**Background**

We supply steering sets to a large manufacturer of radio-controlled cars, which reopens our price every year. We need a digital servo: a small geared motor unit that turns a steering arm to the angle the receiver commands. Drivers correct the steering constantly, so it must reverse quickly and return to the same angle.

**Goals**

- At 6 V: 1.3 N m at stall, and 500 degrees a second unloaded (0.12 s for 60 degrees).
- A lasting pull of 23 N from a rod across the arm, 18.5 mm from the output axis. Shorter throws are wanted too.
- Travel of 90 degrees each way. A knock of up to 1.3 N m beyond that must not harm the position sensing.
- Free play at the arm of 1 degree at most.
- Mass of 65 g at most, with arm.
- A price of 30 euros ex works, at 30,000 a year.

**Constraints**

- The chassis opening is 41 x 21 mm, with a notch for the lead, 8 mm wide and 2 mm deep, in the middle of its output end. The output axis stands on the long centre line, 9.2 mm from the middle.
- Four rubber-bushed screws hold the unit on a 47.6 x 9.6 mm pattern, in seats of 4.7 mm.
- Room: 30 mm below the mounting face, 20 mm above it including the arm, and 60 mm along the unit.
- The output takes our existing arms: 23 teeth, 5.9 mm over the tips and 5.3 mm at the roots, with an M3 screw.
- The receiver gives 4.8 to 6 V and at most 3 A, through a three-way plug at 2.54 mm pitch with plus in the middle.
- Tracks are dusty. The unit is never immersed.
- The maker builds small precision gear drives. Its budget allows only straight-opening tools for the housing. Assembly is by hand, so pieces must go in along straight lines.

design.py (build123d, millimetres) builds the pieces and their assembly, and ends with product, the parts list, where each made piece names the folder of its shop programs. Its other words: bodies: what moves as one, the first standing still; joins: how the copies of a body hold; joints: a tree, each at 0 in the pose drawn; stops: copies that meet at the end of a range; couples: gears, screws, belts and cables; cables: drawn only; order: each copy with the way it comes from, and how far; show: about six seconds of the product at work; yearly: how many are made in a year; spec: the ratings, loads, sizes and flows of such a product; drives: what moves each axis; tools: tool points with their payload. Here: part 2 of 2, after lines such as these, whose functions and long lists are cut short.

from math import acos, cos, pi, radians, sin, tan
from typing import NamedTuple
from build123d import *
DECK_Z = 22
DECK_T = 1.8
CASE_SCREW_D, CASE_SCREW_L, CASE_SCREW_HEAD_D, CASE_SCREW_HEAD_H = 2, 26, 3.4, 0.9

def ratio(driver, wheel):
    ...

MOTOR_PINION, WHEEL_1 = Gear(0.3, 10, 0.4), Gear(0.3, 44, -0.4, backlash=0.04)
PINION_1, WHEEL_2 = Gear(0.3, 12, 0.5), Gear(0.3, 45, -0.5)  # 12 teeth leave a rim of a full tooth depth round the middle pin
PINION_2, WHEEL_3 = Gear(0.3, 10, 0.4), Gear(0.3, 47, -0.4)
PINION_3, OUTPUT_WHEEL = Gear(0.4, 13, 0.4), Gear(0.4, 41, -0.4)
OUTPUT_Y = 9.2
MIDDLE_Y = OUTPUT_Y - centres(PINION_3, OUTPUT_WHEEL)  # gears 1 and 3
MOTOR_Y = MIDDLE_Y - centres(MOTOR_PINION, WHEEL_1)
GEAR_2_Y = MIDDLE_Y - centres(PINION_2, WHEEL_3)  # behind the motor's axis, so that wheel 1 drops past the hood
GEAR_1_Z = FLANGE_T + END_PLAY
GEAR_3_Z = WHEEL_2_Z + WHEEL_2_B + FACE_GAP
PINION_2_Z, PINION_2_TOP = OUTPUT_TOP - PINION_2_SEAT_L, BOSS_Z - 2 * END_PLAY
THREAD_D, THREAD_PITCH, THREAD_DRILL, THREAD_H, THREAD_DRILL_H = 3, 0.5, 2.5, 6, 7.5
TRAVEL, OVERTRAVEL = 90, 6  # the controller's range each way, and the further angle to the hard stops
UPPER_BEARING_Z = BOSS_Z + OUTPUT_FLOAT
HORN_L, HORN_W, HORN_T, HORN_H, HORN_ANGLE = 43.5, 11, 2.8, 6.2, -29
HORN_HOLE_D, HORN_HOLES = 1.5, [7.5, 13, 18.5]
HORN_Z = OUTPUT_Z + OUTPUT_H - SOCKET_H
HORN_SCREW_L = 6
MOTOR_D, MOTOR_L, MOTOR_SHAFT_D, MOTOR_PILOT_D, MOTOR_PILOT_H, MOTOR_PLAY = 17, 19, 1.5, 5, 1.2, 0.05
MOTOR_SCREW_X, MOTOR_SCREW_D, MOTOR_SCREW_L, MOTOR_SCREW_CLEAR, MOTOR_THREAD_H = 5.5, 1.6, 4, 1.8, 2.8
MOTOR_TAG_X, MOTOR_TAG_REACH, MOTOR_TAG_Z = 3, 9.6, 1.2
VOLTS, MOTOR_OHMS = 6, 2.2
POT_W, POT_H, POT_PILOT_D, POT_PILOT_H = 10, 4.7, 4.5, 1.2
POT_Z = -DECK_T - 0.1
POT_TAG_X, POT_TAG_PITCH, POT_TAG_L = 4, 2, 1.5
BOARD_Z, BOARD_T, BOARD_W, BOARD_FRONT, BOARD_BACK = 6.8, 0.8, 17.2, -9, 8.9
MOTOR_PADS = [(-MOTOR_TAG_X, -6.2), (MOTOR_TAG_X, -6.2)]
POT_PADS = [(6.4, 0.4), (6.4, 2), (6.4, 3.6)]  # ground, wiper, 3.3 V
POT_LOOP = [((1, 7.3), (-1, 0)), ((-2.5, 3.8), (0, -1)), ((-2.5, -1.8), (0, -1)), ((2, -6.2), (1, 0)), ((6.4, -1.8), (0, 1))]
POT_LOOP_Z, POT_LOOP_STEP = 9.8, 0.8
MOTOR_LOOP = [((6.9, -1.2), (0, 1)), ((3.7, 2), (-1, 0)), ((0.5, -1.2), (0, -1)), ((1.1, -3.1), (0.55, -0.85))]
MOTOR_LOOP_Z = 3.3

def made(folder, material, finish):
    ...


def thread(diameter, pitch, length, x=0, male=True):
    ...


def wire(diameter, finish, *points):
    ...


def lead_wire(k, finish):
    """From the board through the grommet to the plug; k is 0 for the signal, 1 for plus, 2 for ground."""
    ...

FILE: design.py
def motor_wire(side, finish):
    """From a tag of the motor round its loop under the board; side is -1 or 1."""
    x, y = MOTOR_PADS[side > 0]
    return wire(0.9, finish,
                ((x, MOTOR_Y + MOTOR_TAG_REACH, DECK_Z - DECK_T - MOTOR_L + MOTOR_TAG_Z), (0, 1, 0)),
                *[((side * u, OUTPUT_Y + v, MOTOR_LOOP_Z), (side * du, dv, 0)) for (u, v), (du, dv) in MOTOR_LOOP],
                ((x, OUTPUT_Y + y, BOARD_Z), (0, 0, 1)))


def pot_wire(k, finish):
    """From a tag of the potentiometer round its loop over the board; k is 0 for ground, 1 for the wiper, 2 for 3.3 V."""
    (x, y), z = POT_PADS[k], POT_LOOP_Z + k * POT_LOOP_STEP
    tag_y, tag_z = OUTPUT_Y + (k - 1) * POT_TAG_PITCH, DECK_Z + POT_Z - POT_H - POT_TAG_L
    return wire(0.7, finish,
                ((POT_TAG_X, tag_y, tag_z), (0, 0, -1)),
                ((POT_TAG_X, tag_y + tag_z - z, z), (0, 1, 0)),
                *[((u, OUTPUT_Y + v, z), (*way, 0)) for (u, v), way in POT_LOOP],
                ((x, OUTPUT_Y + y, BOARD_Z + BOARD_T), (0, 0, -1)))


CASE_BLACK, GEAR_STEEL = "#2b2b2d plastic", "case-hardening steel 16MnCr5"
MOTOR = f"coreless DC motor {MOTOR_D} x {MOTOR_L}, {VOLTS} V, {MOTOR_OHMS} ohm, 20500 rpm, 7.5 mNm at stall"
POT = "servo potentiometer 5k linear, 220 degrees"
BEARING = "ball bearing MR106ZZ 6x10x3"

product = {
    "name": "Digital coreless RC servo",
    "yearly": 30000,
    "pieces": {
        "Middle case": made("middle_case", "PA6-GF30", CASE_BLACK),
        "Gear cover": made("gear_cover", "PA6-GF30", CASE_BLACK),
        "Bottom lid": made("bottom_lid", "PA6-GF30", CASE_BLACK),
        "Horn": made("horn", "PA6-GF30", "#3d3d3b plastic"),
        "Label": made("label", "PET", "#b5ab6c plastic"),
        "Grommet": made("grommet", "rubber NBR", "black rubber"),
        "Motor pinion": made("motor_pinion", "brass C360", "brass"),
        "Wheel 1": made("wheel_1", "acetal (POM)", "white plastic"),
        "Pinion 1": made("pinion_1", "phosphor bronze", "bronze"),
        "Wheel 2": made("wheel_2", "brass C360", "brass"),
        "Pinion 2": made("pinion_2", GEAR_STEEL, "steel"),
        "Wheel 3": made("wheel_3", GEAR_STEEL, "steel"),
        "Pinion 3": made("pinion_3", GEAR_STEEL, "steel"),
        "Output gear": made("output_gear", GEAR_STEEL, "steel"),
        "Middle pin": made("middle_pin", "bearing steel 100Cr6", "steel"),
        "Short pin": made("short_pin", "bearing steel 100Cr6", "steel"),
        "Deck bush": made("deck_bush", "brass C360", "brass"),
        "Middle bush": made("middle_bush", "brass C360", "brass"),
        "Control board": made("control_board", "FR4", "green plastic"),
        "Motor stator": {"bought": MOTOR, "material": "steel", "finish": "zinc steel", "grams": 17,
                         "threads": [thread(MOTOR_SCREW_D, 0.35, MOTOR_THREAD_H, side * MOTOR_SCREW_X, male=False) for side in (-1, 1)]},
        "Motor rotor": {"bought": MOTOR, "material": "steel", "finish": "copper", "grams": 3},
        "Potentiometer body": {"bought": POT, "material": "PBT-GF30", "finish": "black plastic", "grams": 1.2},
        "Potentiometer shaft": {"bought": POT, "material": "acetal (POM)", "finish": "black plastic", "grams": 0.3},
        "Bearing inner ring": {"bought": BEARING, "material": "bearing steel 100Cr6", "finish": "steel", "grams": 0.25},
        "Bearing outer ring": {"bought": BEARING, "material": "bearing steel 100Cr6", "finish": "steel", "grams": 0.45},
        "O-ring": {"bought": "ORING 6x0.8"},
        "Motor screw": {"bought": "ISO7045 M1.6x4"},  # set with thread locker, which is not listed
        "Potentiometer screw": {"bought": "TAPPING 1.7x5"},
        "Case screw": {"bought": "thread-forming screw 2 x 26, low pan head, cross recess", "material": "steel", "finish": "zinc steel", "grams": 0.6,
                       "threads": [thread(CASE_SCREW_D, -0.6, CASE_SCREW_L)]},
        "Horn screw": {"bought": "JIS B1111 pan head screw M3 x 6, cross recess, nylon locking patch", "material": "steel", "finish": "blackened steel", "grams": 0.55,
                       "threads": [thread(THREAD_D, THREAD_PITCH, HORN_SCREW_L)]},
        "Plug": {"bought": "three-way plug for the receiver's socket, 2.54 pitch, DC supply 6 V 3 A and signal, crimped to its lead", "material": "PA6", "finish": "black plastic", "grams": 0.6},
    },
    "bodies": {
        "case": ["Middle case-1"],
        "output": ["Output gear-1", "Bearing outer ring-1", "Bearing inner ring-2", "Horn-1", "Horn screw-1", "Potentiometer shaft-1"],
        "gear 3": ["Wheel 3-1", "Pinion 3-1"],
        "gear 2": ["Wheel 2-1", "Pinion 2-1"],
        "gear 1": ["Wheel 1-1", "Pinion 1-1"],
        "rotor": ["Motor rotor-1", "Motor pinion-1"],
    },
    "joins": [
        ["Motor pinion-1", "Motor rotor-1", "press"],
        *[[f"Pinion {k}-1", f"Wheel {k}-1", "press"] for k in (1, 2, 3)],
        ["Bearing outer ring-1", "Output gear-1", "press"],
        ["Bearing outer ring-2", "Gear cover-1", "press"],
        ["Middle pin-1", "Deck bush-1", "press"],
        ["Deck bush-1", "Middle case-1", "press"],
        ["Short pin-1", "Middle case-1", "press"],
        ["Middle bush-1", "Gear cover-1", "press"],
        ["Horn-1", "Output gear-1", "press"],
        ["Label-1", "Gear cover-1", "glue"],
    ],
    "joints": [
        {"name": "output", "type": "hinge", "on": "case", "moves": "output", "at": [0, OUTPUT_Y, DECK_Z + UPPER_BEARING_Z], "axis": [0, 0, 1], "range": [-TRAVEL, TRAVEL]},
        *[{"name": name, "type": "hinge", "on": "case", "moves": name, "at": [0, y, DECK_Z + z], "axis": [0, 0, 1]}
          for name, y, z in (("gear 3", MIDDLE_Y, GEAR_3_Z), ("gear 2", GEAR_2_Y, PINION_2_Z), ("gear 1", MIDDLE_Y, GEAR_1_Z), ("rotor", MOTOR_Y, -DECK_T))],
    ],
    "stops": [{"joint": "output", "at": side * (TRAVEL + OVERTRAVEL), "between": ["Output gear-1", "Gear cover-1"]} for side in (-1, 1)],
    "couples": [
        {"follows": "gear 3", "drive": "output", "ratio": -ratio(PINION_3, OUTPUT_WHEEL), "between": ["Pinion 3-1", "Output gear-1"]},
        {"follows": "gear 2", "drive": "gear 3", "ratio": -ratio(PINION_2, WHEEL_3), "between": ["Pinion 2-1", "Wheel 3-1"]},
        {"follows": "gear 1", "drive": "gear 2", "ratio": -ratio(PINION_1, WHEEL_2), "between": ["Pinion 1-1", "Wheel 2-1"]},
        {"follows": "rotor", "drive": "gear 1", "ratio": -ratio(MOTOR_PINION, WHEEL_1), "between": ["Motor pinion-1", "Wheel 1-1"]},
    ],
    # Teeth, pins and O-ring carry 0.3 g of synthetic PTFE gear grease (friction 0.10), which gives the train an efficiency of 0.75.
    # 7.3 mN m behind lead and bridge x 245 x 0.75 = 1.34 N m at stall; 20500 rpm / 245 = 500 degrees a second, 0.12 s for 60 degrees
    "drives": [{"joint": "output", "by": ["Motor stator-1", "Motor rotor-1"], "rated": 0.43, "peak": 1.3, "speed": 500, "brake": False}],
    # The payload is the lasting pull of a rod in the outer hole, 23 N across the arm and not a hanging weight
    "tools": [{"on": "Horn-1", "at": [HORN_HOLES[-1] * cos(radians(HORN_ANGLE)), OUTPUT_Y + HORN_HOLES[-1] * sin(radians(HORN_ANGLE)), DECK_Z + HORN_Z + HORN_H], "payload_kg": 2.3}],
    # Supply rail: 4.8 to 6 V from the receiver, 2.7 A at stall, by the red and black wires (24 AWG) to J1.
    # Logic rail: 3.3 V, 20 mA, from the regulator U2, for the controller U1 and the potentiometer.
    # Command: pulses on the blue wire to J1 and U1. There is no stop button and no brake: cutting the supply removes the torque.
    # U1 is programmed at TP1 and TP2, and its centre and ends are then set against the potentiometer. Its program holds commands to the joint's range;
    # after 1 s at full drive without movement of the wiper it cuts the duty to a third (0.9 A, rated torque) until the load gives.
    # In reversals it limits the duty by the wiper's speed, so that the motor takes no more than 3 A. The code is left out
    # Motor: H-bridge Q1 to Q4 (5 A), by two wires (26 AWG, 27 mm) from J2; C6 across J2 takes the brushes' noise.
    # Potentiometer: three wires (30 AWG, 40 mm) from the pads RV1, its wiper to the converter of U1.
    "cables": [
        lead_wire(0, "#3f86e8 plastic"), lead_wire(1, "#c8283c plastic"), lead_wire(2, "black plastic"),
        motor_wire(-1, "orange plastic"), motor_wire(1, "brown plastic"),
        pot_wire(0, "green plastic"), pot_wire(1, "yellow plastic"), pot_wire(2, "red plastic"),
    ],
    # Motor and potentiometer go in with their wires on. These and the lead are soldered to the board while it lies beside the case,
    # and fold into their loops as it goes in. Each gear is greased as it drops on its pin. Soldering and greasing are not listed
    "order": [
        {"group": "motor", "steps": [{"put": ["Motor stator-1", "Motor rotor-1"]}, {"put": ["Motor pinion-1"], "from": [0, 0, 1], "travel": 5}]},
        {"group": "gear 1", "steps": [{"put": ["Wheel 1-1"]}, {"put": ["Pinion 1-1"], "from": [0, 0, 1], "travel": 5}]},
        {"group": "gear 2", "steps": [{"put": ["Wheel 2-1"]}, {"put": ["Pinion 2-1"], "from": [0, 0, 1], "travel": 5}]},
        {"group": "gear 3", "steps": [{"put": ["Pinion 3-1"]}, {"put": ["Wheel 3-1"], "from": [0, 0, 1], "travel": 5}]},
        {"group": "middle pin", "steps": [{"put": ["Deck bush-1"]}, {"put": ["Middle pin-1"], "from": [0, 0, 1], "travel": 5}]},
        {"group": "output", "steps": [{"put": ["Output gear-1"]}, {"put": ["Bearing inner ring-1", "Bearing outer ring-1"], "from": [0, 0, -1], "travel": 6}]},
        {"group": "cover", "steps": [{"put": ["Gear cover-1"]}, {"put": ["Middle bush-1"], "from": [0, 0, -1], "travel": 15},
                                     {"put": ["O-ring-1"], "from": [0, 0, -1], "travel": 16},
                                     {"put": ["Bearing inner ring-2", "Bearing outer ring-2"], "from": [0, 0, -1], "travel": 16}]},
        {"put": ["Middle case-1"]},
        {"put": ["@middle pin"], "from": [0, 0, 1], "travel": 10},
        {"put": ["Short pin-1"], "from": [0, 0, 1], "travel": 12},
        {"put": ["Potentiometer body-1", "Potentiometer shaft-1"], "from": [0, 0, -1], "travel": 30},
        {"put": ["Potentiometer screw-1", "Potentiometer screw-2"], "from": [0, 0, -1], "travel": 22},
        {"put": ["@motor"], "from": [0, 0, -1], "travel": 25},
        {"put": ["Motor screw-1", "Motor screw-2"], "from": [0, 0, 1], "travel": 18},
        {"put": ["@gear 1"], "from": [0, 0, 1], "travel": 15},
        {"put": ["@gear 2"], "from": [0, 0, 1], "travel": 12},
        {"put": ["@output"], "from": [0, 0, 1], "travel": 12},
        {"put": ["@gear 3"], "from": [0, 0, 1], "travel": 18},
        {"put": ["@cover"], "from": [0, 0, 1], "travel": 22},
        {"put": ["Control board-1"], "from": [0, 0, -1], "travel": 10},
        {"put": ["Grommet-1", "Plug-1"], "from": [0, 0, -1], "travel": 8},
        {"put": ["Bottom lid-1"], "from": [0, 0, -1], "travel": 10},
        {"put": [f"Case screw-{k}" for k in (1, 4, 2, 3)], "from": [0, 0, -1], "travel": 30},
        {"put": ["Label-1"], "from": [0, 0, 1], "travel": 8},
        {"put": ["Horn-1"], "from": [0, 0, 1], "travel": 8},
        {"put": ["Horn screw-1"], "from": [0, 0, 1], "travel": 12},
    ],
    "show": [{"move": {"output": angle}, "seconds": seconds} for angle, seconds in ((60, 1), (-60, 1.4), (0, 0.8), (85, 1), (-85, 1.4), (0, 0.8))],
    "spec": {
        "grams": 57,
        "volts": VOLTS,
        "loads": [{"joint": "output", "newton_metres": 1.3}],
    },
}
